We overlay worn and new valve and pump bodies with corrosion-resistant alloy in our own workshops, and we build our own equipment. We need a column-and-boom machine for hot-wire TIG cladding, with a turntable. It must clad bores and flat faces on heavy forgings without stopping mid-layer, because every restart risks a defect. Work arrives by overhead crane, so the space over the turntable must be free while it is loaded. Some bores lean; resetting for them by hand is acceptable.

It runs two shifts in a dusty welding hall, on the existing floor, without a pit. People work beside it. It is a middle-priced machine: cost counts, but a spoiled forging costs more.

Our equipment works does steel fabrication and machine building. It cannot machine anything after welding that is larger than about 2 m by 1.3 m, and its long weldments come out a few millimetres off straight.

| Need | Target or limit |
|---|---|
| Machines a year | 10 |
| Head travel, up and down / in and out | 4,000 / 2,600 mm |
| Work | to 10,000 kg and 2,000 mm across, turned endlessly |
| Gripped from outside | 100 to 950 mm |
| Smallest bore, and its depth | 80 mm, 700 mm deep |
| Torch rotation in bores | endless |
| Speed along the weld | 100 to 500 mm/min |
| Lean of bores | to 40° from vertical |
| Arc / hot-wire current | 350 / 200 A |
| Extra fittings at the torch | 2 kg |
| Drop if any one part carrying the raised head fails | 150 mm at most |
| Height with everything raised | 8 m |
| Mass without work | 8 t |
| Supply | 400 V three-phase, 80 A |
| Filler | 1.2 mm wire on B300 baskets, EN ISO 544 |

## Design

**What loads the machine**

The torch pushes on nothing, so reach and dead weight set the loads. I allow 400 kg at the boom's end and 640 kg for the boom. Fully out, their centres lie 4.8 and 1.7 m from the column: (400 × 4.8 + 640 × 1.7) × 9.81 = 29.5 kN m. The turntable carries 98 kN.

**Keeping the crane's way free and the weld unbroken**

| Choice | Taken | Rejected, and why |
|---|---|---|
| Layout | Slewing column, separate turntable | A gantry's beam stays over the table. On a fixed column, even with the boom right in and the cross slide moved aside, the reach slide's end stays more than 200 mm over 2 m work |
| Lift | Two chains and a counterweight | A bare hoist must hold 14.4 kN of the drive's 16.9 kN. A 4 m screw needs aligned seats on a column we can't machine |
| Long guides | Grooved rollers on hexagon bar | Ball rails need machined seats over 5 m |
| Torch rotation | Endless, through a collector | Wound-up hoses must reverse. At an assumed 4 mm bead pitch, a bore 700 mm deep takes 175 turns |

Lift and boom place the head. Three ball-rail slides of 1,500, 600 and 700 mm then make the accurate moves.

**A column that can't be machined**

Stiffness sizes the column. Its 460 × 550 mm box of 12.7 mm plate has I = 1.15 × 10⁹ mm⁴. At full height and reach, its bending lowers the torch by about 3.3 mm. A 300 mm square tube with 12.5 mm walls would give 19 mm and couldn't hold the counterweight.

The slewing ring needs flat seats, but base and column are too large to face. Two smaller seats are therefore faced on the router and bedded in 8 and 5 mm of poured resin. Eighteen M16 screws at 80 kN press at most 9.6 MPa on it; the resin is rated 130 MPa.

The tracks are 50 mm hexagon bars, welded on to a gauge. Each roller's groove bears on two sloping flats, so it guides sideways too. Lift rollers stand 988 mm apart: 29.5 / 0.988 = 30 kN on each of the two that bear. Peel shims set them to the track as welded. The counterweight's shoes have 2.5 mm of play on each face for the same reason.

**Holding up the boom**

The saddle side weighs about 1,465 kg, the counterweight 970 kg. One 20B chain breaks at 95 kN, 6.6 times the whole saddle load. Chain tension holds a sprung pawl clear of a rack with 60 mm pitch; slack chains let it in. The pawl's pivots stand near the chains, so one chain alone can carry the saddle.

**Turning water, gas, current and wire**

Spool and feeder ride on the spindle, so the wire never crosses a rotating joint. Below them sit a 42-way slip ring, two copper rings and a three-channel union. Each ring has two 250 A brushes. An open drain between two seals parts water from argon, so a leak shows outside instead of in the weld. At 5 rpm the 65 mm seals rub at only 1 m/min.

The radial slide sets the lance 0 to 200 mm off the head's axis, which covers bores to about 460 mm. For larger upright ones the table turns. The electrode leans 50° from the lance; tilting the lance 45° leaves it 5° from vertical for faces. Arc voltage trims the radial slide in bores and the vertical slide on faces.

A hand-cranked worm swivel carries the vertical slide, so the lance also feeds along a leaning bore. The table turns the work until the bore leans across the boom.

**Slides under an overhanging head**

With the reach slide out, the head pulls the upper cross rail forward with about 9 kN, or 4.6 kN on each of two blocks rated 17.8 kN. That rail therefore bears on a front ledge. A steel bar 25 × 90 mm, on edge, backs the vertical slide.

**What each axis needs**

| Axis | Needed, estimated | Drive gives |
|---|---|---|
| Slew | 13,000 kg m² × 0.019 rad/s / 0.5 s = 490 N m, plus ring drag | 4,400 N m |
| Lift | (1,465 − 970) × 9.81 = 4.9 kN | 16.9 kN |
| Boom | 2% drag on 52 kN of roller load = 1 kN | 8 kN |
| Vertical slide (cross and reach need less) | 240 kg = 2.4 kN | 5.4 kN |
| Head, swivelled 45° | 50 kg × 9.81 × 0.2 m × 0.71 = 70 N m | 290 N m |
| Radial, swivelled 45° | 22 kg × 9.81 × 0.71 = 153 N | 450 N |
| Tilt | 10 kg × 9.81 × 0.74 m = 73 N m | 90 N m |
| Table | 5,000 kg m² × 0.209 rad/s / 0.5 s = 2,090 N m | 4,100 N m |

**Ten tonnes on a low table**

Six fixed beams carry heavy work 5 mm above the sliding jaw bars, so the chuck only centres and grips. The beams' tops are 553 mm above the floor, which needs no pit. Top jaws move in 55 mm steps and the chuck travels 60 mm, so the grip has no gaps. Two brushes on a copper disc lead the current past the ring's balls.

**Pieces and how we make them**

| Pieces | Material | Process, and what it asks |
|---|---|---|
| Base, column, saddle, table base | S235 | Mostly laser or plasma, welded; flat plates, tapped in drill jigs |
| Tracks | 42CrMo4 | Sawn hexagon bar; preheated for welding |
| Rollers | 42CrMo4 | Turned, hardened; bearing seats ground in one set-up |
| Boom | S235 | Sawn hollow section, 220 × 390 × 8 mm, made to order |
| Slide bodies | 6063-T6 | Extruded in two widths, about 18 m of each a year; only the rail seats are milled |
| Head housing | 6061-T6 | Laser-cut, welded; spindle bore milled afterwards |
| Spindle, collector shaft, union | C45, 303, brass | Turned |
| Lance | 304 | Sawn tube |
| Faceplate | S235 | Plasma-cut, ground both sides |
| Belt covers | PA12 | Laser-sintered; 30 a year don't pay for a mould |

Slewing rings, gear motors, rails, screws, chuck, torch and welding sources are bought.

**Cables, assembly and service**

Power rises through the slewing ring; two loose turns in the base take up its 360°. Five cable carriers lead on to the head. Emergency stops on door and pendant cut the drives and both welding sources, while cooling runs on.

Base and ring come first, then the table, column, counterweight, lift, saddle and boom. Swivel, slides and head follow, then platform, cabinet and ladder. The current rings' bushes are held by set screws, so they come off when the union's seals are changed.

**Check against the brief**

| Target | Verdict |
|---|---|
| 10 a year | Suits these processes; not costed, which must be done before release |
| Travel 4,000 / 2,600 mm | Met between switches: 4,020 / 2,620. The lift's lower end needs the column slewed aside; over the table, the arc covers about 3,400 mm of height |
| 10 t, 2,000 mm, endless | Met if the load lies along all six beams: 116 MPa at the root of their inner overhang, against S235's 235. Missed for rough work that rests on three: 232 MPa leaves nothing in hand, so the overhang needs a stronger section. Missed for compact heavy work: 10 t on the tips would put about 590 MPa there and bend them. It needs a spreader plate that bears beyond the overhang and leaves the top jaws room, to be worked out. Missed also for flat-bottomed work wider than 1,090 mm, which lies with the top jaws off, held only by its weight. Arms bolted to the faceplate must reach out past its edge and grip its sides, against a knock from crane or lance; the knock and the arms' size are to be worked out |
| Grip 100 to 950 mm | Met: 90 to 1,090. Below about 220 mm the beams don't reach under the work, so it needs packing |
| Bore 80 mm, 700 mm deep | Met: about 820 mm deep, with 3 mm of room beside the hot wire's contact tip |
| Endless torch rotation | Met: leads and hoses pass the collector, and the spool turns too |
| 100 to 500 mm/min | Met in bores: 5 rpm gives 1,250 at 80 mm. Met on faces down to 80 mm diameter, the rim of the smallest bore, by the table's 2 rpm; 1 rpm would reach only 160 mm. Missed inside 80 mm, where 2 rpm gives less than 500. There the cross and reach slides must draw the bead on the standing table, to be tested with the wire entering from changing sides. Steadiness at low speed to be tested |
| Lean 40° | Met for bores to about 460 mm: 45°. For larger ones, to about 460 + 600 = 1,060 mm, the cross and reach slides must carry the turning head round the bore, to be tested. Missed beyond that, where bores turn with the table and so must stand upright on its axis. They need a bolted wedge with the work clamped to it against sliding, its load limit to be worked out |
| 350 / 200 A | Met by ratings up to the work: torch 350 A, hot-wire source 220 A. The leads are rated in free air; in a hot bore they and the wire guide are to be tested. The shared work return then carries 550 A: its two brushes are rated 600 A together, its cable and plug are to be tested |
| 2 kg of fittings | Met: included in the tilt's 73 of 90 N m |
| Drop 150 mm | To be tested for broken chains, and for the vertical slide's screw or belt, which a load arrester backs up. Not shown for the pawl's pivot pin, which carries the chains too: if it breaks, both can let go. The saddle needs a second hold on the chains, to be worked out. Missed for a failed lift brake or reducer, which leaves the chains tight and the pawl out, and for a broken swivel worm, which nothing backs up. Also missed for the cross slide's screw or belt when swivelled: 600 × 0.71 = 426 mm. The sprocket shaft needs its own spring-applied brake, closed at rest and on overspeed, its stopping distance to be tested; the swivel a drive with two worms, each able to hold the head; the cross slide a load arrester at each end, its stopping distance to be tested too. No change asked for in this section is in the model yet, and all of them hold up its release |
| Height 8 m | Met: 7.0 m, or about 7.2 m swivelled |
| Mass 8 t | Met by estimate: 6.95 t |
| 80 A supply | Met: 58 A on the fullest phase, estimated |
| B300 baskets | Met: their bore, 178 mm or more, passes the hub's 177.5 mm drum |
| Two shifts in dust | Not shown. Rings are sealed and rollers wiped, but boom rack, lift chains and the slides' ball rails lie open: they need covers, and their life is to be worked out |
| People beside it | Missed: nothing keeps them from the slewing boom, the turning work or the arc's light and fumes. Fence or scanner, screens and extraction must be added |
| Existing floor | No pit. Question for the buyer: how thick and strong is the slab? The pull on the base's four M24 anchors depends on it and is to be worked out; the table's anchors aren't drawn yet |

Other trade-offs remain. A full basket weighs 12 kg, so a layer that takes more wire can't be clad without a stop for a new one. The controller counts the wire by the feeder's encoder and refuses a layer that the basket can't finish; one that takes over 12 kg is missed, as even a full basket doesn't let it start. Question for the buyer: does any take over 12 kg, and so need a second basket and feeder? Sag changes by several millimetres with boom position, so programs must be set at the working reach. The slew lock holds only 890 N m; it steadies backlash, and the motor's brake holds the column. Safe access to the ladder is missed: its first rung is 1,360 mm up and needs a loose step. Fixed rungs must replace that step, led down outside the slew motor. How they join the ladder, and how the lift's sprockets stay within reach from it, is to be worked out; the model doesn't have these rungs yet. The wire guide is cemented in and changes together with its clamps.

design.py (build123d, millimetres) builds the pieces and their assembly, and ends with product, the parts list, where each made piece names the folder of its shop programs. Its other words: bodies: what moves as one, the first standing still; joins: how the copies of a body hold; joints: a tree, each at 0 in the pose drawn; stops: copies that meet at the end of a range; couples: gears, screws, belts and cables; followers: pushed along until they touch; springs: their two ends; cables: drawn only; order: each copy with the way it comes from, and how far; show: about six seconds of the product at work; stands: false if it is held, hung or bolted down; mounted: what a wall, door or bench holds; carries: the load of its use; yearly: how many are made in a year; spec: the ratings, loads, sizes and flows of such a product; drives: what moves each axis; tools: tool points with their payload. Part 1 of 7:

FILE: design.py
"""Column-and-boom hot-wire TIG cladding machine, 4,000 x 2,600, with an endless head and a 10 t turntable."""

import functools
import math
from collections import namedtuple
from contextlib import contextmanager

from build123d import *


# ---------------------------------------------------------------- stock and standards

T1, T2, T3, T5, T6, T10, T13 = 1.52, 1.9, 3.04, 4.76, 6.35, 9.53, 12.7  # sheet and plate, by nominal thickness
T16, T19, T25, T32, T38, T51, T102 = 15.88, 19.05, 25.4, 31.75, 38.1, 50.8, 101.6
PITCH = {3: 0.5, 4: 0.7, 5: 0.8, 6: 1, 8: 1.25, 10: 1.5, 12: 1.75, 16: 2, 20: 2.5, 24: 3}  # ISO 261 coarse
CLEAR = {3: 3.4, 4: 4.5, 5: 5.5, 6: 6.6, 8: 9, 10: 11, 12: 13.5, 16: 17.5, 20: 22, 24: 25}  # ISO 273
CAP_HEAD = {3: (5.5, 2.5), 4: (7, 3), 5: (8.5, 4), 6: (10, 5), 8: (13, 6), 10: (16, 8), 12: (18, 10), 16: (24, 14)}  # ISO 4762 head, key
HEX_HEAD = {5: (8, 3.5, 4.7), 8: (13, 5.3, 6.8), 12: (18, 7.5, 10.8), 16: (24, 10, 14.8), 20: (30, 12.5, 18), 24: (36, 15, 21.5)}  # flats, ISO 4017 head, ISO 4032 nut
KEYS = {12: (4, 1.8), 19: (6, 2.8), 20: (6, 2.8), 32: (10, 3.3), 35: (10, 3.3), 45: (14, 3.8), 50: (14, 3.8), 90: (14, 3.8)}  # DIN 6885 width, hub depth
WASHERS = {8: (8.4, 24, 2), 10: (10.5, 30, 2.5)}  # ISO 7093
LEAD_IN, EDGE_BREAK, THROUGH = 0.5, 0.3, 1500
PILOT_PLAY, DOWEL_FIT = 0.06, 0.02  # a dowel is so much tight in one piece and free in the other
PRESS, LIGHT_PRESS, SLIP = 0.02, 0.01, 0.03  # interference of large and small bearing seats, and play of keyed shafts

UP, DOWN, RIGHT, LEFT, BACK, FRONT = (0, 0, 1), (0, 0, -1), (1, 0, 0), (-1, 0, 0), (0, 1, 0), (0, -1, 0)
BOTH = (-1, 1)
CUT = Mode.SUBTRACT
LOW = (Align.CENTER, Align.CENTER, Align.MIN)
MIDDLE = [(0, 0)]

S235, S355, DC01, C45 = "mild steel S235", "structural steel S355", "steel DC01", "steel C45"
ALU, PROFILE, STAINLESS, LAMINATE = "aluminium 6061-T6", "aluminium 6063-T6", "stainless steel 304", "phenolic laminate"
RED, ORANGE, GREY, BLUE = "#c8201a paint", "#e6481a paint", "#a3b2b1 paint", "#1c4f9e paint"
BLACK, WHITE, BRIGHT, BLACKENED = "#1b1d20 paint", "#e4e7e6 paint", "bright steel", "blackened steel"
YELLOW_ZINC, DARK_ZINC = "#9a9455 paint", "#857a3c paint"  # no paint but passivated zinc, which carries the welding current


def grid(xs, ys):
    return [(x, y) for x in xs for y in ys]


def corners(x, y):
    return grid((-x, x), (-y, y))


def polar(radius, angle):
    return radius * math.cos(math.radians(angle)), radius * math.sin(math.radians(angle))


def circle_of(diameter, count, start=0):
    return [polar(diameter / 2, start + 360 * k / count) for k in range(count)]


def shifted(points, x, y):
    return [(u + x, v + y) for u, v in points]


def on_z(points, z):
    return [(x, y, z) for x, y in points]


def on_y(points, y):
    return [(x, y, z) for x, z in points]


def on_x(points, x):
    return [(x, y, z) for y, z in points]


# ---------------------------------------------------------------- sizes

Gear = namedtuple("Gear", "module teeth face bore hub length")
Ring = namedtuple("Ring", "bore race outer_holes inner_holes module teeth")
Slide = namedtuple("Slide", "name width stroke carriage at cover mounts")
BACKLASH = 0.05  # of a module, on each wheel

# Base and slew
BASE_X, BASE_Y, BASE_TOP, BASE_EAR, EAR_TOP = 860, 850, 240, 950, 178
BASE_BEAM, BASE_CELL = 150, 300  # inner plates
BASE_SPAN = 2 * (BASE_Y - BASE_BEAM)
BASE_WEB = BASE_TOP - 2 * T19
PAD, PAD_ANCHOR, PAD_LEVELLER = (200, 260), (55, 55), (55, -80)
RING_HEIGHT, RING_STEP, RING_FACE, RING_SINK = 80, 10, 60, 17
SLEW_RING = Ring(698, 800, circle_of(866, 18, 5), circle_of(734, 18), 6, 154)
SLEW_PINION = Gear(6, 17, 60, 45, 78, 90)
SLEW_X = SLEW_RING.module * (SLEW_RING.teeth + SLEW_PINION.teeth) / 2
RING_SEAT, RING_BED, FOOT_SPACER, FOOT_BED, PILOT_RIM = (920, 22), 8, (790, 35), 5, 22  # seats: outside, faced thickness
SLEW_Z, SLEW_RANGE, SLEW_OVERRUN = BASE_TOP + RING_BED + RING_SEAT[1], (-80, 280), 1
FOOT_DOWELS, FOOT_CLAMPS = circle_of(734, 2, 90), corners(195, 230)  # dowels, and holes that hold the foot plate on the router
DOWEL_SLOT = (16, 12 + PILOT_PLAY)  # the second dowel only clocks the column; its slot points at the first
STRIKER_D, STRIKER_R, STRIKER_ANGLE, DOG, DOG_R, DOG_BLOCK, PIVOT_D = 50, 615, 135, (160, 40), 740, 40, 20
DOG_SEAT = 10  # its pin's collar lifts the dog clear of the welds
DOG_TO_STRIKER = Vector(*polar(STRIKER_R, SLEW_OVERRUN)) - (DOG_R, 0)
DOG_SWING = DOG_TO_STRIKER.get_angle(Vector(LEFT)) + math.degrees(math.asin((STRIKER_D + DOG[1]) / 2 / DOG_TO_STRIKER.length))
SLEW_HOLES, SLEW_SPIGOT = circle_of(200, 6), 170
FOOT, SKIRT, SKIRT_GAP, PINION_SKIRT = 485, 75, 130, 105
FOOT_Z = SLEW_Z + RING_HEIGHT + FOOT_SPACER[1] + FOOT_BED
FOOT_TOP = FOOT_Z + T38
LOCK_AT, LOCK_HOLES, LOCK_GAP, LOCK_BORE, LOCK_LINING = (0, -430), corners(75, 37.5), 4, 100, 6
LOCK_SHOE_Z = SLEW_Z + RING_HEIGHT - RING_STEP + LOCK_GAP
TRIP_Z, TRIP_WAY, TRIP_ENDS = LOCK_SHOE_Z + 20, Vector(*polar(1, -52)), (10, 110)  # the rod by which the lock works its switch
SWITCH_HOLES, SWITCH_SEAT, SWITCH_PIVOT, SWITCH_LEVER, SWITCH_ROLLER_D = [(-20, 0), (20, 0)], 20, 48, 60, 18
SWITCH_REST, SWITCH_CAM, SWITCH_PUSH = -30, -40, 20  # a switch trips after 10 of the 20 that its cam pushes it
SWITCH_REACH = SWITCH_PIVOT + polar(SWITCH_LEVER, SWITCH_REST)[0] + SWITCH_ROLLER_D / 2 - SWITCH_PUSH
SKIRT_SWITCH, SLEW_SWITCH = (-45, TRIP_Z + 18), (250, FOOT_TOP + 40)
SUPPLY_BOX_AT, BOX_HOLES, CABLE_WAY = (-800, -420), [(0, -95), (0, 95)], 50
BASE_WAY_Y, BASE_EARTH_AT = -200, (-800, -270)

# Column and lift
COLUMN_X, COLUMN_Y, COLUMN_HALF = 230, 275, 2785  # half widths; plates in two lengths
COLUMN_TOP = FOOT_TOP + 2 * COLUMN_HALF
CROWN, CROWN_HOLES = (660, 590), grid((-300, 290), (-215, 215)) + grid((130,), (-215, 215))
CROWN_TOP = COLUMN_TOP + 2 * T19
TRACK, COLUMN_TRACK_X, COLUMN_TRACK = 50, -195, (560, 5950)
BOOM_Z, LIFT_RANGE = 2985, (-1790, 2250)  # from stop to stop; over 4,000 between the switches
CHAIN_PITCH, CHAIN_ROLLER, SPROCKET_TEETH, CHAIN_X, CHAIN_Y = 31.75, 19.05, 21, -288, 150  # ISO 606 20B-1
CHAIN_LINK, CHAIN_PIN, CHAIN_WAY, SPROCKET_HUB = 29, 10.19, 54, 45  # inner link's width; the way clears pins of 43.2
SPROCKET_R = CHAIN_PITCH / 2 / math.sin(math.pi / SPROCKET_TEETH)
LIFT_X, LIFT_AXIS, LIFT_FOOT, LIFT_HOLES = CHAIN_X + SPROCKET_R, 120, 18, corners(95, 108)
WEIGHT_X, WEIGHT_Z, WEIGHT_SLABS, WEIGHT_SLAB = LIFT_X + SPROCKET_R, 2850, 11, (240, 460)
WEIGHT_STACK = WEIGHT_SLABS * T102 + 2 * T13
WEIGHT_GUIDE_X, WEIGHT_GUIDE, SHOE_PLAY = 20, (20, 25), 2.5  # the play on each face takes up how far the welded guides stray
HOOD_X, HOOD_Y, HOOD_HEIGHT, HOOD_HOLES = (-322, 65), 255, 255, grid((-250, -100, 40), (-280, 280))
SAFETY_PITCH, SAFETY_TEETH, SAFETY_Z = 60, 35, 1580
STOP_Y, STRIKER_Y, STOP, LIFT_STOP, BOOM_STOP = 225, -205, 40, 80, 70
PIN_HOLE_D, PIN_HOLE_AT = 100, (-50, 385)
AIR_VALVE_AT, SUPPLY_WAY_Z, LASHING_AT = (-150, 400), 60, (-60, 1640)
LIFT_SWITCH_Z = [BOOM_Z + end + side * (STOP / 2 + SWITCH_REACH) for side, end in zip(BOTH, LIFT_RANGE)]
DUCT_X, DUCT_Z, DUCT_WALL, LIFT_CARRIER_Z, CARRIER = 60, 800, 6, 3480, (90, 40)  # lift and boom energy chains
END_LENGTH, END_SEAT, END_HOLES = 90, 6, [(-33, 0), (33, 0)]  # the bracket at each chain's second end

# Saddle and boom, heights from the boom's middle
BOOM_X, BOOM_SECTION, BOOM_WALL, BOOM_ENDS = -460, (220, 390), 8, (-2490, 2400)
BOOM_RANGE = (-960, 1680)  # from stop to stop; over 2,600 between the switches
BOOM_TOP, BOOM_LEFT, BOOM_RIGHT = BOOM_SECTION[1] / 2, BOOM_X - BOOM_SECTION[0] / 2, BOOM_X + BOOM_SECTION[0] / 2
BOOM_TRACK_X = -395
SADDLE_X, SADDLE_Y, SADDLE_Z = -320, 520, 545
SADDLE_BEAM, SADDLE_BEAM_Z = (150, 100), 395
SADDLE_DECK = SADDLE_BEAM_Z + SADDLE_BEAM[1] / 2
ROLLER_D, ROLLER_WIDTH, ROLLER_GROOVE, ROLLER_HEIGHT = 100, 60, (13.5, 15), 86.7
ROLLER_BEARING = (30, 55, 17)  # ISO 355 32006
AXLE_FLAT, AXLE_LENGTH, AXLE_SCREWS = 12, 170, (-65, 65)
FORK_HALF, FORK_DEPTH, FORK_GAP = COLUMN_TRACK_X - SADDLE_X - T19, 75, 70
ROLLER_SHIM, WIPER_HOLES, SADDLE_GUSSETS = 2, grid((-88, 88), (75,)), (-462, -365, 365, 462)
FORK_FACE, SADDLE_END = AXLE_FLAT + ROLLER_SHIM, SADDLE_Y + T102 + T25
BOOM_PINION, RACK_TEETH, RACK_BAR, RACK_X = Gear(3, 24, 28, 32, 58, 56), 300, 30, -542
RACK_LENGTH = RACK_TEETH * math.pi * BOOM_PINION.module
RACK_START = -110 * math.pi * BOOM_PINION.module
RACK_HOLES = [(16, RACK_LENGTH / 2 + 240 * (k - 5.5)) for k in range(12)]
BOOM_DRIVE_X, BOOM_DRIVE_Z, BOOM_DRIVE_HOLES = RACK_X - BOOM_PINION.module * BOOM_PINION.teeth / 2, 281, corners(58, 58)
BOOM_STOPS = [(-480, end + side * (SADDLE_END + BOOM_STOP / 2)) for side, end in zip(BOTH, BOOM_RANGE)]
BOOM_STOP_HOLES = corners(10, 22)
TRAY_X, TRAY_Z, TRAY_WALL, TRAY_ENDS, BOOM_PORT_Y = BOOM_LEFT - 55, 40, 4, (-2300, 2150), 620
BOOM_CARRIER_Y, BOOM_BOX_AT = -200, (2150, 140)
CATCH_AT, CATCH_HEEL, CATCH_BEAM_Z, CATCH_POST, CATCH_DROP = (-278, 605), (-87, -113), 60, 65, 7
CATCH_BEAM, CATCH_SEAT = (32, 50), (CATCH_AT[0] + CATCH_HEEL[0] - CATCH_POST, CATCH_AT[1] + CATCH_HEEL[1])
CATCH_SPRING = (4, 34, 90)  # wire, outside, free length
CATCH_LUG_Y, CATCH_PLAY = 94, 1  # the pivots stand near the chains, so that one chain alone can carry the saddle
CATCH_PIN = 2 * (CATCH_LUG_Y + T19) + 1
BOOM_SWITCH_Y, SADDLE_BOX_AT = 120, (420, 160)
BOOM_PORTS, NOSE_BOX_AT = grid((BOOM_PORT_Y, BOOM_PORT_Y + 90), (TRAY_Z + 75,)), (BOOM_X - 45, BOOM_ENDS[0] + 220)
LIFT_CARRIER_R, BOOM_CARRIER_R = 100, (BOOM_DRIVE_Z - TRAY_Z - TRAY_WALL - END_SEAT) / 2
LIFT_CARRIER_RUNS, BOOM_CARRIER_RUNS = (1470, 950), (1000, 1600)
LIFT_END_AT = (DUCT_X - CARRIER[0] / 2 - END_SEAT, COLUMN_Y + DUCT_WALL + CARRIER[1] / 2 + 2 * LIFT_CARRIER_R,
               LIFT_CARRIER_Z - BOOM_Z - LIFT_CARRIER_RUNS[0] + LIFT_CARRIER_RUNS[1])
BOOM_END_Y = BOOM_CARRIER_Y - BOOM_CARRIER_RUNS[0] + BOOM_CARRIER_RUNS[1]

# Swivel at the boom's end
SWIVEL_Y, SWIVEL_DEPTH, SWIVEL_D, SWIVEL_RATIO = BOOM_ENDS[0] - T19, 86, 540, 3 * 125
WORM_AT, HANDWHEEL_X = (-290, 41), 395
SWIVEL_FIXED, SWIVEL_MOVING = grid((-150, 150), (-110, 0, 110)), corners(177, 177)
SPACER, SPACER_HOLES = (24, 400, 90), grid((0,), (-165, -55, 55, 165))

# Slides: x along the travel toward the drive, z toward the carriage
SLIDE_DEPTH, SLIDE_WALL, SLIDE_FLOOR, SLIDE_LIP, SLIDE_SLOT = 90, 16, 14, 8, 36
SLIDE_WEB, SLIDE_FOOT, RAIL_LEDGE = (33, 41), (20, 10), 1.5  # two closed cells, a foot each side, and a ledge under each milled rail seat
SPINE, SPINE_WIDTH, SPINE_SCREWS = (40, 1600), 25, (80, 210, 340, 470, 1040, 1170, 1300, 1430, 1560)
CROSS_BACK, CROSS_BACK_DEPTH, CROSS_BACK_SCREWS = (140, 565), 40, [475, 545]
RAIL_Z, SCREW_Z, STRIP_Z, CARRIAGE_Z, EAR_Z = 45, 52, 102, 110, 116
CARRIAGE_TOP, CHEEK, CHEEK_HOLE, CHEEK_SINK = CARRIAGE_Z + T19, 16, 9.5, (15, 9)
RAIL_WIDTH, RAIL_HEIGHT, RAIL_WAIST, RAIL_PITCH, RAIL_SEAT = 20, 17.5, 14.6, 60, 9
BLOCK_WIDTH, BLOCK_HEIGHT, BLOCK_HOLES = 44, 30, corners(18, 16)
UPPER_RAIL_SEAT = (RAIL_Z - RAIL_WIDTH / 2 - 1, RAIL_Z + RAIL_WIDTH / 2)  # the head pulls the upper cross rail forward, so its ledge is in front
BLOCK_SEAT, BLOCK_SHOULDER = BLOCK_WIDTH + 0.1, 2  # the cross slide's blocks lie between shoulders on their cheeks
VERTICAL_Z, CROSS_X, CROSS_Z, REACH_AT = 2215, -760, 3060, (-695, -3090, 3115)
CROSS_MOUNTS = (-105, -35, 35, 105)
VERTICAL = Slide("Vertical", 200, 1500, 320, 885, 100, [BOOM_Z - VERTICAL_Z + z for _, z in SPACER_HOLES])
CROSS = Slide("Cross", 150, 600, 180, 130, 46, [BOOM_X - CROSS_X + x for x in CROSS_MOUNTS])
REACH = Slide("Reach", 150, 700, 320, 530, 46, [40, 130, 220, 310])
VERTICAL_Y = SWIVEL_Y - SWIVEL_DEPTH - T19 - SPACER[2]
CROSS_Y = VERTICAL_Y - CARRIAGE_TOP - CROSS_BACK_DEPTH
FIXED_BEARING, FLOATING_BEARING = (15, 35, 15.9), (15, 35, 11)  # 3202 and 6202
END_ROOM = 1.5  # the floating bearing's outer ring slides so far each way
FIXED_SEAT, FLOATING_SEAT = (FIXED_BEARING[1] - PRESS, FIXED_BEARING[2]), (FLOATING_BEARING[1] + SLIP, FLOATING_BEARING[2] + 2 * END_ROOM)
SCREW_LEAD, NUT_BLOCK, NUT_PADS, NUT_HOLES = 5, 44, corners(11, 61), circle_of(47, 4, 45)
PULLEY_TEETH, BELT_PITCH, BELT_CENTRES, BELT_X = (24, 48), 5, 100.7, 39  # HTD 5M-385
MOTOR_Z, MOTOR_HOLES, MOTOR_SPIGOT = SCREW_Z - BELT_CENTRES, circle_of(90, 4, 45), 70
RETAINER_HOLES, DRIVE_BACK, SENSOR_Z = circle_of(50, 4, 45), -100, 76
MOTOR_WINDOW = (MOTOR_Z - MOTOR_SPIGOT / 2 - 2.5, MOTOR_Z + MOTOR_SPIGOT / 2 + 8.5)  # the motor slides in it to tension the belt
BELT_COVER, BELT_COVER_HOLES = (150, 44), grid((-66, 66), (-91, 107))
HOSE_CARRIER, HOSE_CARRIER_Y, HOSE_CARRIER_Z = (80, 35), (165, 440), 45
MAST_HOLES, MAST_Z, MAST_BOX_HOLES = grid((-15, 15), (50,)), 105, [(-8, 375), (-8, 410)]
SHELF_X, SHELF_SCREWS = (-55, 405), [70 * k for k in range(6)]  # from the carrier's fixed end
CHAIN_RUNS, CHAIN_BEND_Z, CHAIN_ENDS, CHAIN_SECTION = (-418, -198), 2165, (2565, 3125), (50, 50)
CHAIN_R, CHAIN_LENGTHS = (CHAIN_RUNS[1] - CHAIN_RUNS[0]) / 2, tuple(z - CHAIN_BEND_Z for z in CHAIN_ENDS)
CHAIN_TAB_HOLES = [(CHAIN_ENDS[0] - VERTICAL_Z - u, BOOM_X - CHAIN_RUNS[0] + v) for u, v in grid((-25,), (-19, 19))]
HOSE_CARRIER_R, HOSE_CARRIER_RUNS = (HOSE_CARRIER_Y[1] - HOSE_CARRIER_Y[0]) / 2, {"Cross": (430, 390), "Reach": (280, 380)}
GUARD_LENGTH, GUARD_GAP, GUARD_SCREWS = 180, 8, (-70, -20)
STRIP_HOLES, ARM_ROOT = (-14, 14), REACH_AT[1] - CROSS_Y + CARRIAGE_TOP
ARRESTER_AT, ARRESTER_HOLES = (-185, 70), grid((-85,), (-2, 35, 55, 98))
HOIST_RING_AT, HOIST_RING = (-125, ARRESTER_AT[0]), (35, 58)  # height of its pivot, reach of its bail
CHAIN_END_AT = (VERTICAL_Z + VERTICAL.at - CHAIN_ENDS[1], -END_SEAT, CHAIN_RUNS[1] - BOOM_X - VERTICAL.width / 2 - BLOCK_HEIGHT - CHEEK)

# Head: z from the housing's underside; on the turning part x points at the lance
HEAD_AT, HEAD_TURN = (-1020, -3650, 3000), 235
HOUSING_X, HOUSING_Y, HOUSING_TOP = (-145, REACH_AT[0] - CARRIAGE_TOP - HEAD_AT[0]), 180, 175
HOUSING_WALL = (T16, HOUSING_TOP - T13)
HOUSING_MOUNTS = grid((-90, 130), (50, 135))
LID_HOLES = grid((HOUSING_X[0] + T13 / 2, HOUSING_X[1] - T13 / 2), (-150, -60, 60, 150))
PANEL_AT, PANEL, PANEL_HOLES = (28, 82), (270, 116), corners(127, 50)
HOSE_PORT, LID_DOWELS, HEAD_SPIGOT = (138, -95), [(HOUSING_X[0] + T13 / 2, 0), (HOUSING_X[1] - T13 / 2, 0)], 68
SPINDLE_BEARING, SPINDLE_BORE, SPINDLE_ENDS = (90, 125, 18), 64, (-125, 160)  # 61918
SPINDLE_WAY, SPINDLE_SOCKET = 62, 40  # the bore below, and the depth of, the socket for the collector's pilot and nipples
CARTRIDGE_D, CARTRIDGE_Z, CARTRIDGE_HOLES = 140, (-16, 70), circle_of(158, 6)
HEAD_WHEEL, HEAD_PINION = Gear(2, 110, 25, 90, 112, 65), Gear(2, 30, 29, 20, 42, 47)
HEAD_DRIVE_X, HEAD_DRIVE_HOLES = HEAD_WHEEL.module * (HEAD_WHEEL.teeth + HEAD_PINION.teeth) / 2, corners(35, 35)
WHEEL_TOP = CARTRIDGE_Z[1] + HEAD_WHEEL.length
SPINDLE_THREAD, SPINDLE_KEY, SPINDLE_PORT, SPINDLE_SHOULDER = (90, 2, WHEEL_TOP, 152), (102, 45), -74, 100
COLLECTOR_D, COLLECTOR_NECK, COLLECTOR_BORE, COLLECTOR_FLANGE = 65, 60, 40, 88
COLLECTOR_FOOT, COLLECTOR_TOP, COLLECTOR_HOLES = SPINDLE_ENDS[1] - 6, 430, circle_of(76, 6, 30)
WATER_PORT, GAS_PORT = 300, 330
CHANNELS = [(191, 60, WATER_PORT), (205, 120, WATER_PORT), (231, 270, GAS_PORT)]  # water in, water out, argon: height, angle in shaft and sleeve
SEALS, DRAIN_Z, PASSAGE_R, LEAD_WAY = (184, 198, 212, 224, 238), 218, 26, 30  # two seals with an open drain between them part water from argon
UNION_D, UNION_TOP, UNION_HOLES, UNION_BORE = 104, 246, circle_of(122, 2), COLLECTOR_D + 0.08
UNION_PORTS = [(z, port) for z, _, port in CHANNELS] + [(DRAIN_Z, GAS_PORT)]
SEAL_GROOVE, GALLERY_D, GALLERIES = (COLLECTOR_D + 5.3, 4), COLLECTOR_D + 7, [(z, 4 if z == DRAIN_Z else 6) for z, _ in UNION_PORTS]
RING_Z, BUSH_HEIGHT, BUSH_SLOT, BUSH_D, CURRENT_RING_D, CURRENT_RING = (248, 293), 45, 18, 68, 106, (6, 28)
WELDING_LEAD, HOT_WIRE_LEAD, LEAD_R, LUG_SCREW_R = 18, 12, (9, 11), 44  # H01N2-D 95 mm2 (430 A) and 35 mm2 (225 A)
LUG_PALM, LUG_BARREL, LUG_WAY, LUG_WINDOW = 5, 24, 28, (CURRENT_RING[1] - 4, CURRENT_RING[1] + 34)
SLIP_RING_Z, CAN_D, CAN_TOP, POST_R = (RING_Z[1] + BUSH_HEIGHT, 397), 185, 400, 78
BRUSH_Z, STATOR_SCREW_Z, LEAD_PORT = [z + sum(CURRENT_RING) / 2 for z in RING_Z], 370, 55
CAN_PORTS = [(WATER_PORT, SEALS[1]), (GAS_PORT, SEALS[3]), *[(LEAD_PORT, z) for z in (*BRUSH_Z, STATOR_SCREW_Z)]]  # angle, height
ENCODER_HOLES = [(-12, 215), (-12, 249)]
DECK_HOLES, FEEDER_HOLES, SPOOL_AT = circle_of(50, 4, 45), corners(62, 45), (-50, 210, 820)
BASKET_BORE, BASKET, SPOOL_FACE, LATCH_R = 180, (17, 117), 121, 80  # EN ISO 544 B300: bore 178 to 182, 97 to 103 wide
RADIAL_X, RADIAL_Z, RADIAL_RANGE, RADIAL_HOLES = (-350, 190), -160, (-190, 10), corners(14, 47)
POST_X, POST_Z, POST_HOLES, TILT_HOLES = -90, (-215, -615), corners(52, 30), corners(28, 52)
GUIDE_AT, GUIDE_HOLES, POST_BOX_Z = (-90, -115), [(-110, 0), (-70, 0)], 265
TORCH_BOX_PORTS = [(-38, y, 35) for y in (-15, -65, -40)]
TILT_AT, TILT_FACE, TILT_RANGE, ARM_HOLES = (-30, -700), 28, (-45, 45), circle_of(70, 6)
LANCE_X, LANCE_Z, LANCE_HOLES = 190, -785, circle_of(96, 4, 45)
LANCE_FLANGE, LANCE_PILOT, LANCE_DOWELS = (120, 10), 44, [(-48, 0), (48, 0)]
LANCE_D, LANCE_WALL, LANCE_SOCKET, LANCE_END = 38, 3, 320, -2000
CLAMP_Z, CLAMP, CLAMP_D, WIRE_R, WIRE_SIDE = (-1528, -1832), T10, 47, 24.5, 60
TORCH_LEAN, TORCH_REACH, TORCH_NECK, ARC_GAP = 50, 39, (0, 0, -18), 3
TORCH_FLAT, TORCH_SCREWS = 14, (8, 20)
TORCH_AIM = Vector(DOWN).rotate(Axis.Y, -TORCH_LEAN)
POOL = Vector(TORCH_NECK) + TORCH_AIM * (TORCH_REACH + ARC_GAP)
WIRE_AT, WIRE_TOP, WIRE_LEAD_AT = polar(WIRE_R, WIRE_SIDE), CLAMP_Z[0] + 50, polar(WIRE_R + 1, WIRE_SIDE + 22)
WIRE_AIM = Vector(POOL.X, POOL.Y) - WIRE_AT
WIRE_TUBE, GUIDE_SLEEVE = (6, 2), 8.9  # outside and wall
WIRE_BEND, WIRE_LEAN, CONTACT_TIP, STICK_OUT = 120, 22, 18, 20
WIRE_SLANT = (WIRE_AIM.length - WIRE_BEND + polar(WIRE_BEND, WIRE_LEAN)[0]) / math.sin(math.radians(WIRE_LEAN))
WIRE_DROP = round(WIRE_TOP - LANCE_END - POOL.Z - polar(WIRE_SLANT, WIRE_LEAN)[0] - polar(WIRE_BEND, WIRE_LEAN)[1])
WIRE_NOSE = round(WIRE_SLANT - CONTACT_TIP - STICK_OUT)
WIRE_WAY = Vector(DOWN).rotate(Axis.Y, -WIRE_LEAN)
WIRE_MOUTH = Vector(WIRE_BEND, 0, -WIRE_DROP) + Vector(-WIRE_BEND, 0, 0).rotate(Axis.Y, -WIRE_LEAN) + WIRE_WAY * WIRE_NOSE

# Platform, cabinet and rack
DECK_X, DECK_BEAM, DECK_BEAM_Y, DECK_ROOT = (-1790, -700), (60, 100), (-320, 320, 960), -235
DECK_BOLTS, DECK_SLEEVE, DECK_TIES = (-450, -280), 32, (-1760, -1270, -730)
DECK_TOP = FOOT_TOP + DECK_BEAM[1] + T5
CABINET_X, CABINET_Y, CABINET_HEIGHT, PLINTH = 232, 400, 1795, 100  # half widths
CABINET_AT = (DECK_X[0] + CABINET_X, 50, DECK_TOP + PLINTH)
CABINET_FEET, CABINET_EYES, FAN_HOLES = corners(150, 380), corners(200, 350), corners(150, 150)
SIDE_PANEL, SIDE_PANEL_Z, SIDE_PANEL_HOLES = (366, 1712), 892, grid((-173, 173), (-840, 0, 840))
LATCHES, BACK_HOLES = grid((-150, 150), (695,)), grid((-378, 378), (60, 900, 1735))
GEAR_PLATE_GAP, GEAR_PLATE_HOLES = 20, grid((-260, 320), (200, 1700))
GEAR_PLATE_X = CABINET_X - GEAR_PLATE_GAP - T6
DRIVE_PLACES = grid((-200, -90, 20, 130, 240), (1500, 1220))
CONTROLS = {"PLC": [(-130, 950)], "Power supply": [(60, 950)], "Safety relay": [(150, 950)], "Feeder drive": [(230, 950)], "Breaker": [(-230, 720)],
            "Drive breaker": [(-160, 720)], "Contactor": [(-90, 720), (-25, 720)], "Welding contactor": [(40, 720), (105, 720)],
            "Terminal strip": [(30, 400)]}
DRIVE_EARS, CONTROL_EARS = [(0, -100), (0, 100)], [(0, -70), (0, 70)]
BOARD_AT, BOARD, BOARD_HOLES, BOARD_TERMINAL = (215, 720), (130, 60, 1.6), corners(60, 25), 56
ISOLATOR_AT, SCREEN_AT, E_STOP_AT, DOOR_LOCK_AT, HINGE_Z = (-320, 612), (0, 1000), (0, 780), (-330, 900), (300, 1450)
DOOR_GAP, DOOR_JAMB, DOOR_SILL, DOOR_RIBS = 3, 42, 40, (-265, 310)
DOOR_X = -CABINET_X - DOOR_GAP - T2
HINGE_AT, DOOR_SWING, SCREEN_HOLES = (DOOR_X - 8.5, CABINET_Y - 12), 120, corners(138, 103)
LOOP_FIXED, LOOP_ON_DOOR, LOOP_DROP = (-60, 290), (-150, 250), 250  # the door's leads hang in a loop beside the hinges
CHILLER_AT, FAN_Y = (-980, 720), -220
ENTRY_AT, ENTRY = (125, 215), (130, 230)  # cable entry in the cabinet's floor
FLOOR_EARTH_AT, DOOR_EARTH_AT, PANEL_EARTH_Z, DECK_EARTH_AT = (-60, 200), (280, 200), 130, (-1600, 300)
TIG_SIZE, HOT_WIRE_SIZE, COOLER_SIZE = (290, 625, 460), (180, 485, 344), (290, 680, 230)
RACK_AT, RACK_HALF, RACK_TUBE, RACK_LEVELS = (-1006, 0, DECK_TOP), (216, 350), 40, (40, 888, 1365)

# Ladder
LADDER_X, LADDER_Y, LADDER_Z, STILE = 620, 230, (1045, 6345), (50, 30)
RUNGS = [1360 + 300 * k for k in range(16)]
STAND_OFFS, STAND_OFF_HOLES = (1070, 2850, 4460, 5850), [(0, -50), (0, 50)]
CAGE_X, CAGE_R, CAGE_BAR, CAGE_KNEE, CAGE_TAB, STRAPS = 900, 350, (40, 5), 20, 45, (-70, 0, 70)
HOOPS = [2230 + 455 * k for k in range(10)]
HOOP_Y = LADDER_Y + (STILE[1] + CAGE_BAR[1]) / 2
HOOP_TURN = math.degrees(math.acos((HOOP_Y + CAGE_KNEE) / (CAGE_R + CAGE_KNEE)))
HOOP_X = -(CAGE_R + CAGE_KNEE) * math.sin(math.radians(HOOP_TURN)) - CAGE_TAB

# Turntable
TABLE_AT, TABLE_TURN, TABLE_D = (-850, -3765), 5, 1200
TABLE_X, TABLE_Y, TABLE_BASE = 455, 435, 200
TABLE_WALL, TABLE_PORTS = (T13, TABLE_BASE - T16), [(60, 90), (170, 90)]
TABLE_FOOT, TABLE_GUSSETS = (170, 200), (-35, 75)
TABLE_LEVELLER, TABLE_ANCHOR = (45, 20), (50, -72)
TABLE_EYES, MAT, MAT_HOLES = corners(415, 395), (620, 830), corners(297, 402)
TABLE_RING = Ring(398, 500, circle_of(566, 12, 15), circle_of(434, 12), 5, 123)
TABLE_PINION = Gear(5, 17, 56, 35, 64, 80)
TABLE_MESH = TABLE_TURN + 14 * 360 / TABLE_RING.teeth
TABLE_DRIVE_AT = polar(TABLE_RING.module * (TABLE_RING.teeth + TABLE_PINION.teeth) / 2, TABLE_MESH)
TABLE_DRIVE_HOLES, TABLE_GUARD = grid((-100, -10), (-115,)) + grid((-100, 110), (130,)), 55
TABLE_RING_Z = TABLE_BASE + T10
TABLE_SEAT, TABLE_SPIGOT, TABLE_RIB_X = (520, T10), 110, 107
HATCH, HATCH_Z, HATCH_HOLES = (190, 100), 105, corners(140, 45)
FACEPLATE, FACEPLATE_SPACER = 31, 50  # both faces ground
CENTRING_RINGS, CENTRING_GROOVE = (700, 800, 900, 1000, 1100), (3.175, 0.5)
FACEPLATE_Z = TABLE_RING_Z + RING_HEIGHT + FACEPLATE_SPACER
TABLE_TOP = FACEPLATE_Z + FACEPLATE
EARTH_HOLES, BRUSH_AT, BRUSH_HOLES = circle_of(80, 4), [(-55, 80), (55, 80)], [(0, -40), (0, 40)]
CHUCK_D, CHUCK_HEIGHT, CHUCK_HOLES, FLANGE_HOLES = 480, 115, circle_of(380, 6, 30), circle_of(512, 6, 30)
CHUCK_TOP = T19 + CHUCK_HEIGHT
JAWS, JAW_R, JAW_WEB_Y, JAW_TOP, JAW_FLAT = (0, 120, 240), (100, 300, 610), 60, 182, (50, 12)
JAW_FOOT_HOLES, JAW_PITCH = grid((340, 450, 560), (82,)), 55
JAW_BAR, JAW_WIDTH, JAW_TRAVEL, JAW_BAR_Z = (45, 590, 40), 50, 60, CHUCK_TOP + 3
JAW_TAPS = [70 + JAW_PITCH * k for k in range(10)]  # nine places for the top jaw: it grips from 90 to 1,090 without a gap
JAW_NOTCHES, TENON, TENON_PLAY, MASTER_TENON = [x + JAW_PITCH / 2 for x in JAW_TAPS[:-1]], (20, 6), 0.06, JAW_TAPS[2]
JAW_BAR_HOLES, JAW_BAR_SEAT, TOP_JAW_HOLES = grid(JAW_NOTCHES[:3], (0,)), 21, grid(JAW_TAPS[:2], (0,))
JAW_LEDGE, SERRATION, SERRATIONS = (40, 20), (3, 1.5), (10, 19, 28)
TOP_JAW, LUG_R, LUG_HOLES = 116, 410, [(-38, 0), (38, 0)]
TOP_JAW_STEPS = [(45, TOP_JAW), (100, TOP_JAW - 35), (145, TOP_JAW - 70), (175, 0)]
TOP_JAW_FACES = [(*TOP_JAW_STEPS[0], -1), *[(x, top, 1) for (_, top), (x, _) in zip(TOP_JAW_STEPS, TOP_JAW_STEPS[1:])]]  # place, top, the way it looks


# ---------------------------------------------------------------- features

PIECES, THREADS = {}, []


def piece(**entry):
    """Lists the piece that a make_ function builds."""
    def listed(make):
        folder = make.__name__.removeprefix("make_")
        name = entry.pop("name", folder.replace("_", " ").capitalize())
        PIECES[name] = entry if "bought" in entry else {"folder": folder, **entry}

        @functools.wraps(make)
        def build():
            THREADS.clear()
            part = make()
            if THREADS:
                PIECES[name]["threads"] = THREADS[:]
            return part
        return build
    return listed


def made(material, finish, **more):
    return piece(material=material, finish=finish, **more)


def bought(title, material, finish, grams, **more):
    return piece(bought=title, material=material, finish=finish, grams=grams, **more)


def thread(d, start, end, male=False, pitch=None):
    THREADS.append({"male": male, "d": d, "pitch": pitch or PITCH[d], "from": list(start), "to": list(end)})


def at(origin, z=UP, x=None):
    return Location(Plane(origin, x_dir=x or (BACK if abs(Vector(z).X) > 0.99 else RIGHT if abs(Vector(z).X) < 0.01 else UP), z_dir=z))


def span(size):
    return size if isinstance(size, tuple) else (-size / 2, size / 2)


def block(x, y, z, mode=Mode.ADD, r=0):
    """A box; each size is a pair of limits or a centred width. r rounds the edges along z."""
    (x0, x1), (y0, y1), (z0, z1) = (sorted(span(size)) for size in (x, y, z))
    with BuildSketch(Plane.XY.offset(z0), mode=Mode.PRIVATE) as outline:
        with Locations(((x0 + x1) / 2, (y0 + y1) / 2)):
            RectangleRounded(x1 - x0, y1 - y0, r) if r else Rectangle(x1 - x0, y1 - y0)
    extrude(outline.sketch, z1 - z0, mode=mode)


def prism(points, limits, plane=Plane.XY, mode=Mode.ADD, r=0):
    """A polygon drawn on a plane and extruded between two offsets from it."""
    low, high = span(limits)
    with BuildSketch(plane.offset(low), mode=Mode.PRIVATE) as outline:
        Polygon(*points, align=None)
        if r:
            fillet(outline.vertices(), r)
    extrude(outline.sketch, high - low, dir=plane.z_dir, mode=mode)


def turned(points):
    """A profile of (diameter, z) revolved about z."""
    with BuildSketch(Plane.XZ, mode=Mode.PRIVATE) as profile:
        Polygon(*[(d / 2, z) for d, z in points], align=None)
    revolve(profile.sketch, Axis.Z)


def rod(d, points, way, length, mode=Mode.ADD):
    with Locations(*[Location(Plane(p, z_dir=way)) for p in points]):
        Cylinder(d / 2, length, align=LOW, mode=mode)


def disc(d, z, points=MIDDLE, mode=Mode.ADD):
    low, high = sorted(span(z))
    rod(d, on_z(points, low), UP, high - low, mode)


def holes(d, points=MIDDLE):
    with Locations(*points):
        Hole(d / 2, THROUGH)


def drill(d, points, way, depth):
    rod(d, points, way, depth, CUT)


def tap(size, points, way, depth, blind=True):
    """Tapped holes; a blind one is drilled three pitches deeper."""
    drill(size, points, way, depth)
    if blind:
        drill(round(size - PITCH[size] + 0.01, 1), points, way, depth + 3 * PITCH[size])
    for p in points:
        thread(size, p, Vector(p) + Vector(way) * depth)


def tap_plate(size, points, thickness):
    tap(size, on_z(points, thickness), DOWN, thickness, blind=False)


def sink(size, points, z):
    """Holes for ISO 10642 countersunk screws."""
    with Locations(*on_z(points, z)):
        CounterSinkHole(CLEAR[size] / 2, 1.12 * size, counter_sink_angle=90)


def mirrored(half):
    """A whole outline from its half on the +x side."""
    return half + [(-x, y) for x, y in half[::-1] if x]


def lead_in(part, *diameters):
    """Chamfers the rims of these diameters on the two end faces."""
    levels = part.edges().filter_by(GeomType.CIRCLE).group_by(Axis.Z)
    chamfer([e for e in levels[0] + levels[-1] if any(abs(2 * e.radius - d) < 0.01 for d in diameters)], LEAD_IN)


def break_edges(part):
    """Breaks the outline of a plate that hands meet, on both faces."""
    faces = part.faces().filter_by(Plane.XY).sort_by(Axis.Z)
    chamfer(faces[0].outer_wire().edges() + faces[-1].outer_wire().edges(), EDGE_BREAK)


def plate(x, y, thickness, r=0):
    with BuildPart() as flat:
        block(x, y, (0, thickness), r=r)
    return flat.part


def box_tube(width, height, wall, length):
    with BuildPart() as tube:
        with BuildSketch():
            RectangleRounded(width, height, 2 * wall)
            RectangleRounded(width - 2 * wall, height - 2 * wall, wall, mode=CUT)
        extrude(amount=length)
    return tube.part


def round_tube(d, bore, length):
    with BuildPart() as tube:
        disc(d, (0, length))
        holes(bore)
    return tube.part


def channel(width, height, wall, length):
    with BuildPart() as bar:
        block(width, (0, height), (0, length))
        block(width - 2 * wall, (wall, height), (0, length), CUT)
    return bar.part


def edge_bush(hole, length):
    with BuildPart() as bush:
        turned([(hole - 4, -length), (hole + 1, -length), (hole + 1, 0), (hole + 6, 0), (hole + 6, 2), (hole - 4, 2)])
    return bush.part


def hexagon(flats, z, mode=Mode.ADD):
    prism(circle_of(flats / math.cos(math.pi / 6), 6), z, mode=mode)


def toothed_rim(module, teeth, inside, z):
    """Involute teeth of 20 degrees, one of them on +x, with the root fillet that a DIN 867 hob leaves."""
    pitch_r, pressure, step = module * teeth / 2, math.radians(20), 360 / teeth
    tip_r, corner, depth = pitch_r + module, 0.3 * module, 0.95 * module
    land = (math.pi / 4 + BACKLASH / 2) * module - depth * math.tan(pressure) - corner / math.cos(pressure)

    def root(slope):
        roll = depth / math.tan(slope)
        x, y = pitch_r - depth - corner * math.sin(slope), roll + corner * math.cos(slope)
        return polar(math.hypot(x, y), step / 2 - math.degrees(math.atan2(y, x) - (roll - land) / pitch_r))

    def involute(r):
        roll = math.acos(pitch_r * math.cos(pressure) / r)
        return polar(r, math.degrees((math.pi / 2 - BACKLASH) / teeth + math.tan(pressure) - pressure - math.tan(roll) + roll))

    foot = [root(math.radians(slope)) for slope in (90, 65, 45, 30, 20)]
    start = math.hypot(*foot[-1])
    flank = [foot[-1], *[involute(start + (tip_r - start) * (k / 5) ** 1.5) for k in range(1, 6)]]
    with BuildLine(mode=Mode.PRIVATE) as tooth:
        mirror([Spline(foot), Spline(flank)], Plane.XZ)
        ThreePointArc(flank[-1], (tip_r, 0), (flank[-1][0], -flank[-1][1]))
        Line(foot[0], Vector(foot[0][0], -foot[0][1]).rotate(Axis.Z, step))
    outline = Wire([edge.rotate(Axis.Z, k * step) for k in range(teeth) for edge in tooth.edges()])
    extrude(Pos(0, 0, z[0]) * Face(outline, [Wire.make_circle(inside / 2)]), z[1] - z[0], dir=UP)


def keyway(bore, z):
    block((0, bore / 2 + KEYS[bore][1]), KEYS[bore][0], z, CUT)


def keyed_shaft(d, z, key_z):
    disc(d - SLIP, z)
    block((0, d / 2 + KEYS[d][1] - 0.6), KEYS[d][0], key_z)


def pinion(gear):
    """Teeth from z = 0, then a hub with a set screw."""
    with BuildPart() as wheel:
        turned([(gear.bore, 0), (gear.hub, 0), (gear.hub, gear.length - 1), (gear.hub - 2, gear.length), (gear.bore, gear.length)])
        lead_in(wheel, gear.bore)
        keyway(gear.bore, (0, gear.length))
        tap(8, [(0, gear.hub / 2, (gear.face + gear.length) / 2)], FRONT, (gear.hub - gear.bore) / 2 + 2, blind=False)
        toothed_rim(gear.module, gear.teeth, gear.hub - 1, (0, gear.face))
    return wheel.part


def bearing_ring(size, inner):
    bore, outside, width = size
    split = bore + 0.4 * (outside - bore)
    with BuildPart() as ring:
        disc(split if inner else outside, (0, width))
        holes(bore if inner else split + 0.2)
        lead_in(ring, bore, outside)
    return ring.part


def slewing_ring(ring, geared, fixed):
    """One ring of the pair: the fixed one is counterbored, the turning one stands higher and is tapped."""
    low = 0 if fixed else RING_STEP
    high = low + RING_HEIGHT - RING_STEP
    points = ring.outer_holes if geared else ring.inner_holes
    with BuildPart() as race:
        disc(ring.module * (ring.teeth - 3) if geared else ring.race - 0.2, (low, high))
        holes(ring.race if geared else ring.bore)
        if fixed:
            holes(CLEAR[16], points)
            disc(26, (high - RING_SINK, high), points, CUT)
        else:
            tap(16, on_z(points, high), DOWN, 40)
        if geared:
            toothed_rim(ring.module, ring.teeth, ring.module * (ring.teeth - 3) - 1, (low, low + RING_FACE))
    return race.part


def servo_body(flange, z):
    """A square servo with cut corners, an encoder cap at z[1] and a plug on +y."""
    half, cut, way = flange / 2, flange * 0.22, math.copysign(1, z[1] - z[0])
    prism(mirrored([(half - cut, -half), (half, cut - half), (half, half - cut), (half - cut, half)]), tuple(sorted((z[0], z[1] - way * 22))))
    disc(flange * 0.85, (z[1] - way * 22, z[1]))
    block(22, (half, half + 16), (z[1] - way * 55, z[1] - way * 25))


def finned_motor(d, z):
    """A ribbed motor with its fan cowl at the top and a terminal box on +x."""
    cowl = z[1] - 0.45 * d
    disc(d * 0.88, (z[0], cowl))
    with Locations((0, 0, z[0] + 25)), PolarLocations(d * 0.45, 24):
        Box(d * 0.1, 3, cowl - z[0] - 25, align=LOW)
    turned([(0, cowl), (d + 2, cowl), (d + 2, z[1] - 12), (d - 22, z[1]), (0, z[1])])
    block((d * 0.4, d / 2 + 42), 90, (cowl - 105, cowl - 15))
    block((d / 2 + 42, d / 2 + 50), 96, (cowl - 108, cowl - 12))


# ---------------------------------------------------------------- fasteners

# Every screw and set screw goes in with medium thread-locker.
STANDARDS = {"Screw": "ISO4762", "Bolt": "ISO4017", "Sunk screw": "ISO10642", "Button screw": "ISO7380", "Set screw": "ISO4026"}


def make_screw(size, length):
    head, key = CAP_HEAD[size]
    with BuildPart() as screw:
        turned([(0, -length), (size, -length), (size, 0), (head, 0), (head, size), (0, size)])
        hexagon(key, (0.45 * size, size), CUT)
    return screw.part


def make_bolt(size, length):
    with BuildPart() as bolt:
        disc(size, (-length, 0))
        hexagon(HEX_HEAD[size][0], (0, HEX_HEAD[size][1]))
    return bolt.part


def make_sunk_screw(size, length):
    with BuildPart() as screw:
        turned([(0, -length), (size, -length), (size, -0.62 * size), (2.24 * size, 0), (0, 0)])
        hexagon(round(0.64 * size), (-0.4 * size, 0), CUT)
    return screw.part


def make_button_screw(size, length):
    with BuildPart() as screw:
        turned([(0, -length), (size, -length), (size, 0), (1.9 * size, 0), (1.9 * size, 0.08 * size),
                (1.72 * size, 0.22 * size), (0.8 * size, 0.55 * size), (0, 0.55 * size)])
        hexagon(round(1.25 * size) / 2, (0.2 * size, size), CUT)
    return screw.part


def make_set_screw(size, length):
    with BuildPart() as screw:
        turned([(0, -length), (size - 1.2, -length), (size, 0.6 - length), (size, 0), (0, 0)])
        hexagon(size / 2, (-0.4 * length, 0), CUT)
    return screw.part


def make_nut(size):
    with BuildPart() as nut:
        hexagon(HEX_HEAD[size][0], (0, HEX_HEAD[size][2]))
        holes(size)
    return nut.part


def make_washer(size):
    bore, outside, thickness = WASHERS[size]
    return round_tube(outside, bore, thickness)


def make_dowel(d, length):
    with BuildPart() as dowel:
        disc(d, (0, length))
        lead_in(dowel, d)
    return dowel.part


def eye_bolt(size, eye, outside, length):
    with BuildPart() as bolt:
        turned([(0, -length), (size, -length), (size, 0), (eye, 0), (eye, 0.4 * size), (0.6 * eye, 0.8 * size), (0, 0.8 * size)])
        with Locations(at((0, 0, outside / 2 + 1), FRONT)):
            Torus((outside + eye) / 4, (outside - eye) / 4)
        thread(size, (0, 0, 0), (0, 0, -length), male=True)
    return bolt.part


# ---------------------------------------------------------------- base and slew

@made(S235, RED)
def make_base_pad():
    with BuildPart() as pad:
        block(*PAD, (0, T19), r=10)
        holes(28, [PAD_ANCHOR])  # for an M24 anchor
        tap_plate(16, [PAD_LEVELLER], T19)
    return pad.part


@made(S235, RED)
def make_base_cross_plate():
    ear = EAR_TOP - T19
    with BuildPart() as cross:
        prism(mirrored([(BASE_EAR, 0), (BASE_EAR, ear), (BASE_X, ear), (BASE_X, BASE_WEB)]), (0, T13))
        fillet([e for e in cross.edges().filter_by(Axis.Z).group_by(Axis.Y)[1] if abs(e.center().X) > BASE_X + 1], 30)
        break_edges(cross)
    return cross.part


@made(S235, RED)
def make_base_web():
    with BuildPart() as web:
        block(BASE_SPAN, (0, BASE_WEB), (0, T13))
        holes(CABLE_WAY, [(BASE_WAY_Y, BASE_WEB / 2)])  # way of the supply cables
    return web.part


@made(S235, RED)
def make_base_rib():
    return plate(2 * BASE_CELL, (0, BASE_WEB), T13)

@made(S235, RED)
def make_base_top():
    with BuildPart() as top:  # in two halves
        block((0, BASE_X), 2 * BASE_Y, (0, T19))
        holes(300)
        break_edges(top)
        tap_plate(16, [(x, y) for x, y in SLEW_RING.outer_holes if x > 0], T19)
        tap_plate(6, shifted(BOX_HOLES, -SUPPLY_BOX_AT[0], -SUPPLY_BOX_AT[1]), T19)
    return top.part


def seat_screws(pilot):
    return circle_of(pilot - PILOT_RIM - 2, 6)


def faced_seat(seat, pilot, stock, bolts):
    """The seat of a slewing ring, faced flat round the rim that centres the ring. The rim's holes hold it while it is faced."""
    disc(seat[0], (0, seat[1]))
    disc(pilot - 2 * PILOT_PLAY, (0, stock))
    holes(pilot - 2 * PILOT_RIM)
    holes(CLEAR[6], seat_screws(pilot))
    holes(CLEAR[16], bolts)


def resin_bed(seat, pilot, thickness, bolts):
    with BuildPart() as bed:  # base and column are too large to face after welding, so their faced seats lie in resin
        disc(seat[0], (0, thickness))
        holes(pilot - 2 * PILOT_RIM)
        holes(CLEAR[16], bolts)
    return bed.part


@made(S235, BLACK)
def make_ring_seat():
    with BuildPart() as seat:
        faced_seat(RING_SEAT, SLEW_RING.race, T25, SLEW_RING.outer_holes)
    return seat.part


@bought("pourable epoxy chocking resin, 130 MPa, 1.7 litres", "resin", "dark grey plastic", 2700)
def make_ring_bed():
    return resin_bed(RING_SEAT, SLEW_RING.race, RING_BED, SLEW_RING.outer_holes)


@bought("anchor bolt M24 with nut and washer, the part above the floor", "steel", "zinc steel", 320)
def make_anchor():
    with BuildPart() as anchor:
        disc(24, (0, 58))
        disc(44, (T19, T19 + 4))
        hexagon(HEX_HEAD[24][0], (T19 + 4, T19 + 25))
        thread(24, (0, 0, T19), (0, 0, 0), male=True)
    return anchor.part


@made(S235, RED)
def make_slew_cam():
    return plate(30, 20, SLEW_SWITCH[1] - SWITCH_PIVOT - SWITCH_LEVER + 8 - BASE_TOP)


@made(S355, BLACK)
def make_stop_dog():
    length, width = DOG
    with BuildPart() as dog:  # the striker throws it against one block or the other, which leaves the column a whole turn
        block((-length, width / 2), width, (0, T19), r=width / 2 - 1)
        holes(PIVOT_D + 0.5)
    return dog.part


@made(S355, RED)
def make_dog_pin():
    with BuildPart() as pin:
        disc(DOG[1], (0, DOG_SEAT))
        disc(PIVOT_D, (0, DOG_SEAT + T19 + 1))
        tap_plate(10, MIDDLE, DOG_SEAT + T19 + 1)
    return pin.part


@made(S235, RED)
def make_dog_block():
    return plate(DOG_BLOCK, DOG_BLOCK, DOG_SEAT + 20)


@made(S355, RED)
def make_slew_striker():
    with BuildPart() as striker:
        disc(STRIKER_D, (BASE_TOP + DOG_SEAT, FOOT_Z))
    return striker.part


SLEW_BEARING = "slewing ring 800, crossed rollers, sealed, external gear module 6 x 154"


@bought(SLEW_BEARING, "steel", BLACKENED, 84000)
def make_slew_outer_ring():
    return slewing_ring(SLEW_RING, geared=True, fixed=True)


@bought(SLEW_BEARING, "steel", BLACKENED, 62000)
def make_slew_inner_ring():
    return slewing_ring(SLEW_RING, geared=False, fixed=False)


@made(S235, RED)
def make_foot_spacer():
    with BuildPart() as spacer:  # drawn upside down
        faced_seat(FOOT_SPACER, SLEW_RING.bore, T38, SLEW_RING.inner_holes)
        holes(12 + DOWEL_FIT, FOOT_DOWELS[:1])
        with BuildSketch(), Locations(FOOT_DOWELS[1]):
            SlotOverall(*DOWEL_SLOT, rotation=90)
        extrude(amount=T38, mode=CUT)
    return spacer.part


@bought("pourable epoxy chocking resin, 130 MPa, 0.8 litres", "resin", "dark grey plastic", 1200)
def make_foot_bed():
    return resin_bed(FOOT_SPACER, SLEW_RING.bore, FOOT_BED, SLEW_RING.inner_holes + FOOT_DOWELS)


@made(S235, RED)
def make_foot_plate():
    with BuildPart() as foot:
        block(2 * FOOT, 2 * FOOT, (0, T38))
        block((0, SLEW_X + SKIRT_GAP), 2 * SKIRT_GAP, (0, T38), r=60)  # lug for the slew drive
        break_edges(foot)
        holes(200)
        holes(SLEW_SPIGOT + PILOT_PLAY, [(SLEW_X, 0)])
        holes(12 - DOWEL_FIT, FOOT_DOWELS)
        holes(CLEAR[6], FOOT_CLAMPS)
        holes(60, [LOCK_AT])
        holes(CLEAR[16], SLEW_RING.inner_holes)
        tap_plate(12, shifted(SLEW_HOLES, SLEW_X, 0) + shifted(LOCK_HOLES, *LOCK_AT), T38)
        tap_plate(16, grid(DECK_BOLTS, DECK_BEAM_Y[:2]), T38)
    return foot.part


@made(S235, RED)
def make_skirt():
    with BuildPart() as skirt:
        block(2 * FOOT, (-SKIRT, 0), (0, T10))
        block((31, 51), (TRIP_Z - 10 - FOOT_Z, 0), (0, T10), CUT)  # way of the trip rod
        tap_plate(5, shifted(SWITCH_HOLES, SKIRT_SWITCH[0], SKIRT_SWITCH[1] - FOOT_Z), T10)
    return skirt.part


@made(S235, RED)
def make_side_skirt():
    return plate(2 * (FOOT - T10), (-SKIRT, 0), T10)


@made(S235, RED)
def make_short_skirt():
    return plate(FOOT - T10 - SKIRT_GAP, (-SKIRT, 0), T10)


def pinion_guard(half, depth, thickness, height):
    with BuildPart() as guard:  # its back lies on z = 0
        folded(mirrored([(half - thickness / 2, depth), (half - thickness / 2, thickness / 2)]), thickness, (0, height), Plane.YZ)
    return guard.part


@made(S235, RED)
def make_pinion_skirt():
    return pinion_guard(SKIRT_GAP, PINION_SKIRT, T5, SKIRT)


SLEW_DRIVE = "gear motor 0.37 kW 400 V 1370 rpm with brake and absolute multi-turn encoder, two-stage cycloidal reducer 841:1, 500 N m"


@bought(SLEW_DRIVE, "cast iron", BLUE, 44000)
def make_slew_gear_motor():
    with BuildPart() as unit:
        turned([(0, -4), (SLEW_SPIGOT, -4), (SLEW_SPIGOT, 0), (230, 0), (230, 16), (140, 16), (160, 100), (205, 100), (205, 165),
                (150, 175), (150, 205), (168, 205), (168, 245), (125, 255), (125, 290), (185, 290), (185, 314), (0, 314)])
        disc(22, (92, 173), circle_of(205, 6, 30))  # case bolts
        disc(16, (198, 252), circle_of(168, 6))
        disc(16, (282, 322), circle_of(162, 4, 45))
        finned_motor(140, (314, 560))
        disc(SLEW_PINION.bore + 0.2, (-4, 90), mode=CUT)
        disc(CLEAR[12], (0, 16), SLEW_HOLES, CUT)
    return unit.part


@bought(SLEW_DRIVE, "steel", BRIGHT, 3000)
def make_slew_shaft():
    end = SLEW_Z + 2 - FOOT_TOP
    with BuildPart() as shaft:
        keyed_shaft(SLEW_PINION.bore, (end, 89.9), (end + 5, end + 80))
    return shaft.part


@made(C45, BLACKENED)
def make_slew_pinion():
    return pinion(SLEW_PINION)


LOCK = "tie-rod air cylinder 100 x 25, single-acting, with front flange, lined brake shoe and rod cap, 4600 N at 6 bar"


@bought(LOCK, "aluminium", "#77746f paint", 3600)
def make_lock_cylinder():
    with BuildPart() as cylinder:
        block(175, 110, (0, 16), r=6)  # ISO 15552 flange MF1
        for cap in ((16, 50), (170, 204)):
            block(110, 110, cap, r=10)
        disc(LOCK_BORE + 6, (50, 170))
        disc(10, (50, 210), corners(44.5, 44.5))
        disc(34, (204, 305))
        fillet(cylinder.edges().group_by(Axis.Z)[-1], 12)
        disc(25.2, (0, 290), mode=CUT)
        disc(LOCK_BORE, (80 - LOCK_GAP - 2, 121), mode=CUT)  # 2 of stroke are left for the lining's wear
        holes(CLEAR[12], LOCK_HOLES)
    return cylinder.part


@bought(LOCK, "steel", BRIGHT, 1500)
def make_lock_rod():
    shoe = LOCK_SHOE_Z - FOOT_TOP
    with BuildPart() as piston:
        disc(25, (shoe + LOCK_LINING, 260))
        disc(48, (shoe + LOCK_LINING, shoe + 27))
        disc(LOCK_BORE - 0.2, (80, 100))
        tap(6, [TRIP_WAY * 24 + (0, 0, TRIP_Z - FOOT_TOP)], -TRIP_WAY, 16)
    return piston.part


@bought(LOCK, "bakelite", "#4a3b30 plastic", 22)
def make_lock_lining():
    with BuildPart() as lining:  # moulded friction lining, 0.45 on dry steel
        disc(48, (0, LOCK_LINING))
    return lining.part


@piece(bought="ROD M6x100")
def make_trip_rod():
    with BuildPart() as trip:
        disc(6, (TRIP_ENDS[0] - TRIP_ENDS[1], 0))
    return trip.part


SWITCH = "roller lever limit switch, two-way, trips at 15 degrees, 24 V, 1 NC + 1 NO, IP67"


@bought(SWITCH, "zinc", "#8d9496 paint", 220)
def make_limit_switch():
    with BuildPart() as switch:
        block(66, 30, (0, 28), r=3)
        block((33, 60), 26, (1, 21.9))
        disc(7.1, (4, 22), [(SWITCH_PIVOT, 0)], CUT)
        disc(12.2, (3.9, 8.1), [(SWITCH_PIVOT, 0)], CUT)
        rod(18, [(-33, 0, 14)], LEFT, 18)  # gland
        holes(CLEAR[5], SWITCH_HOLES)
        disc(10, (SWITCH_SEAT, 28), SWITCH_HOLES, CUT)
    return switch.part
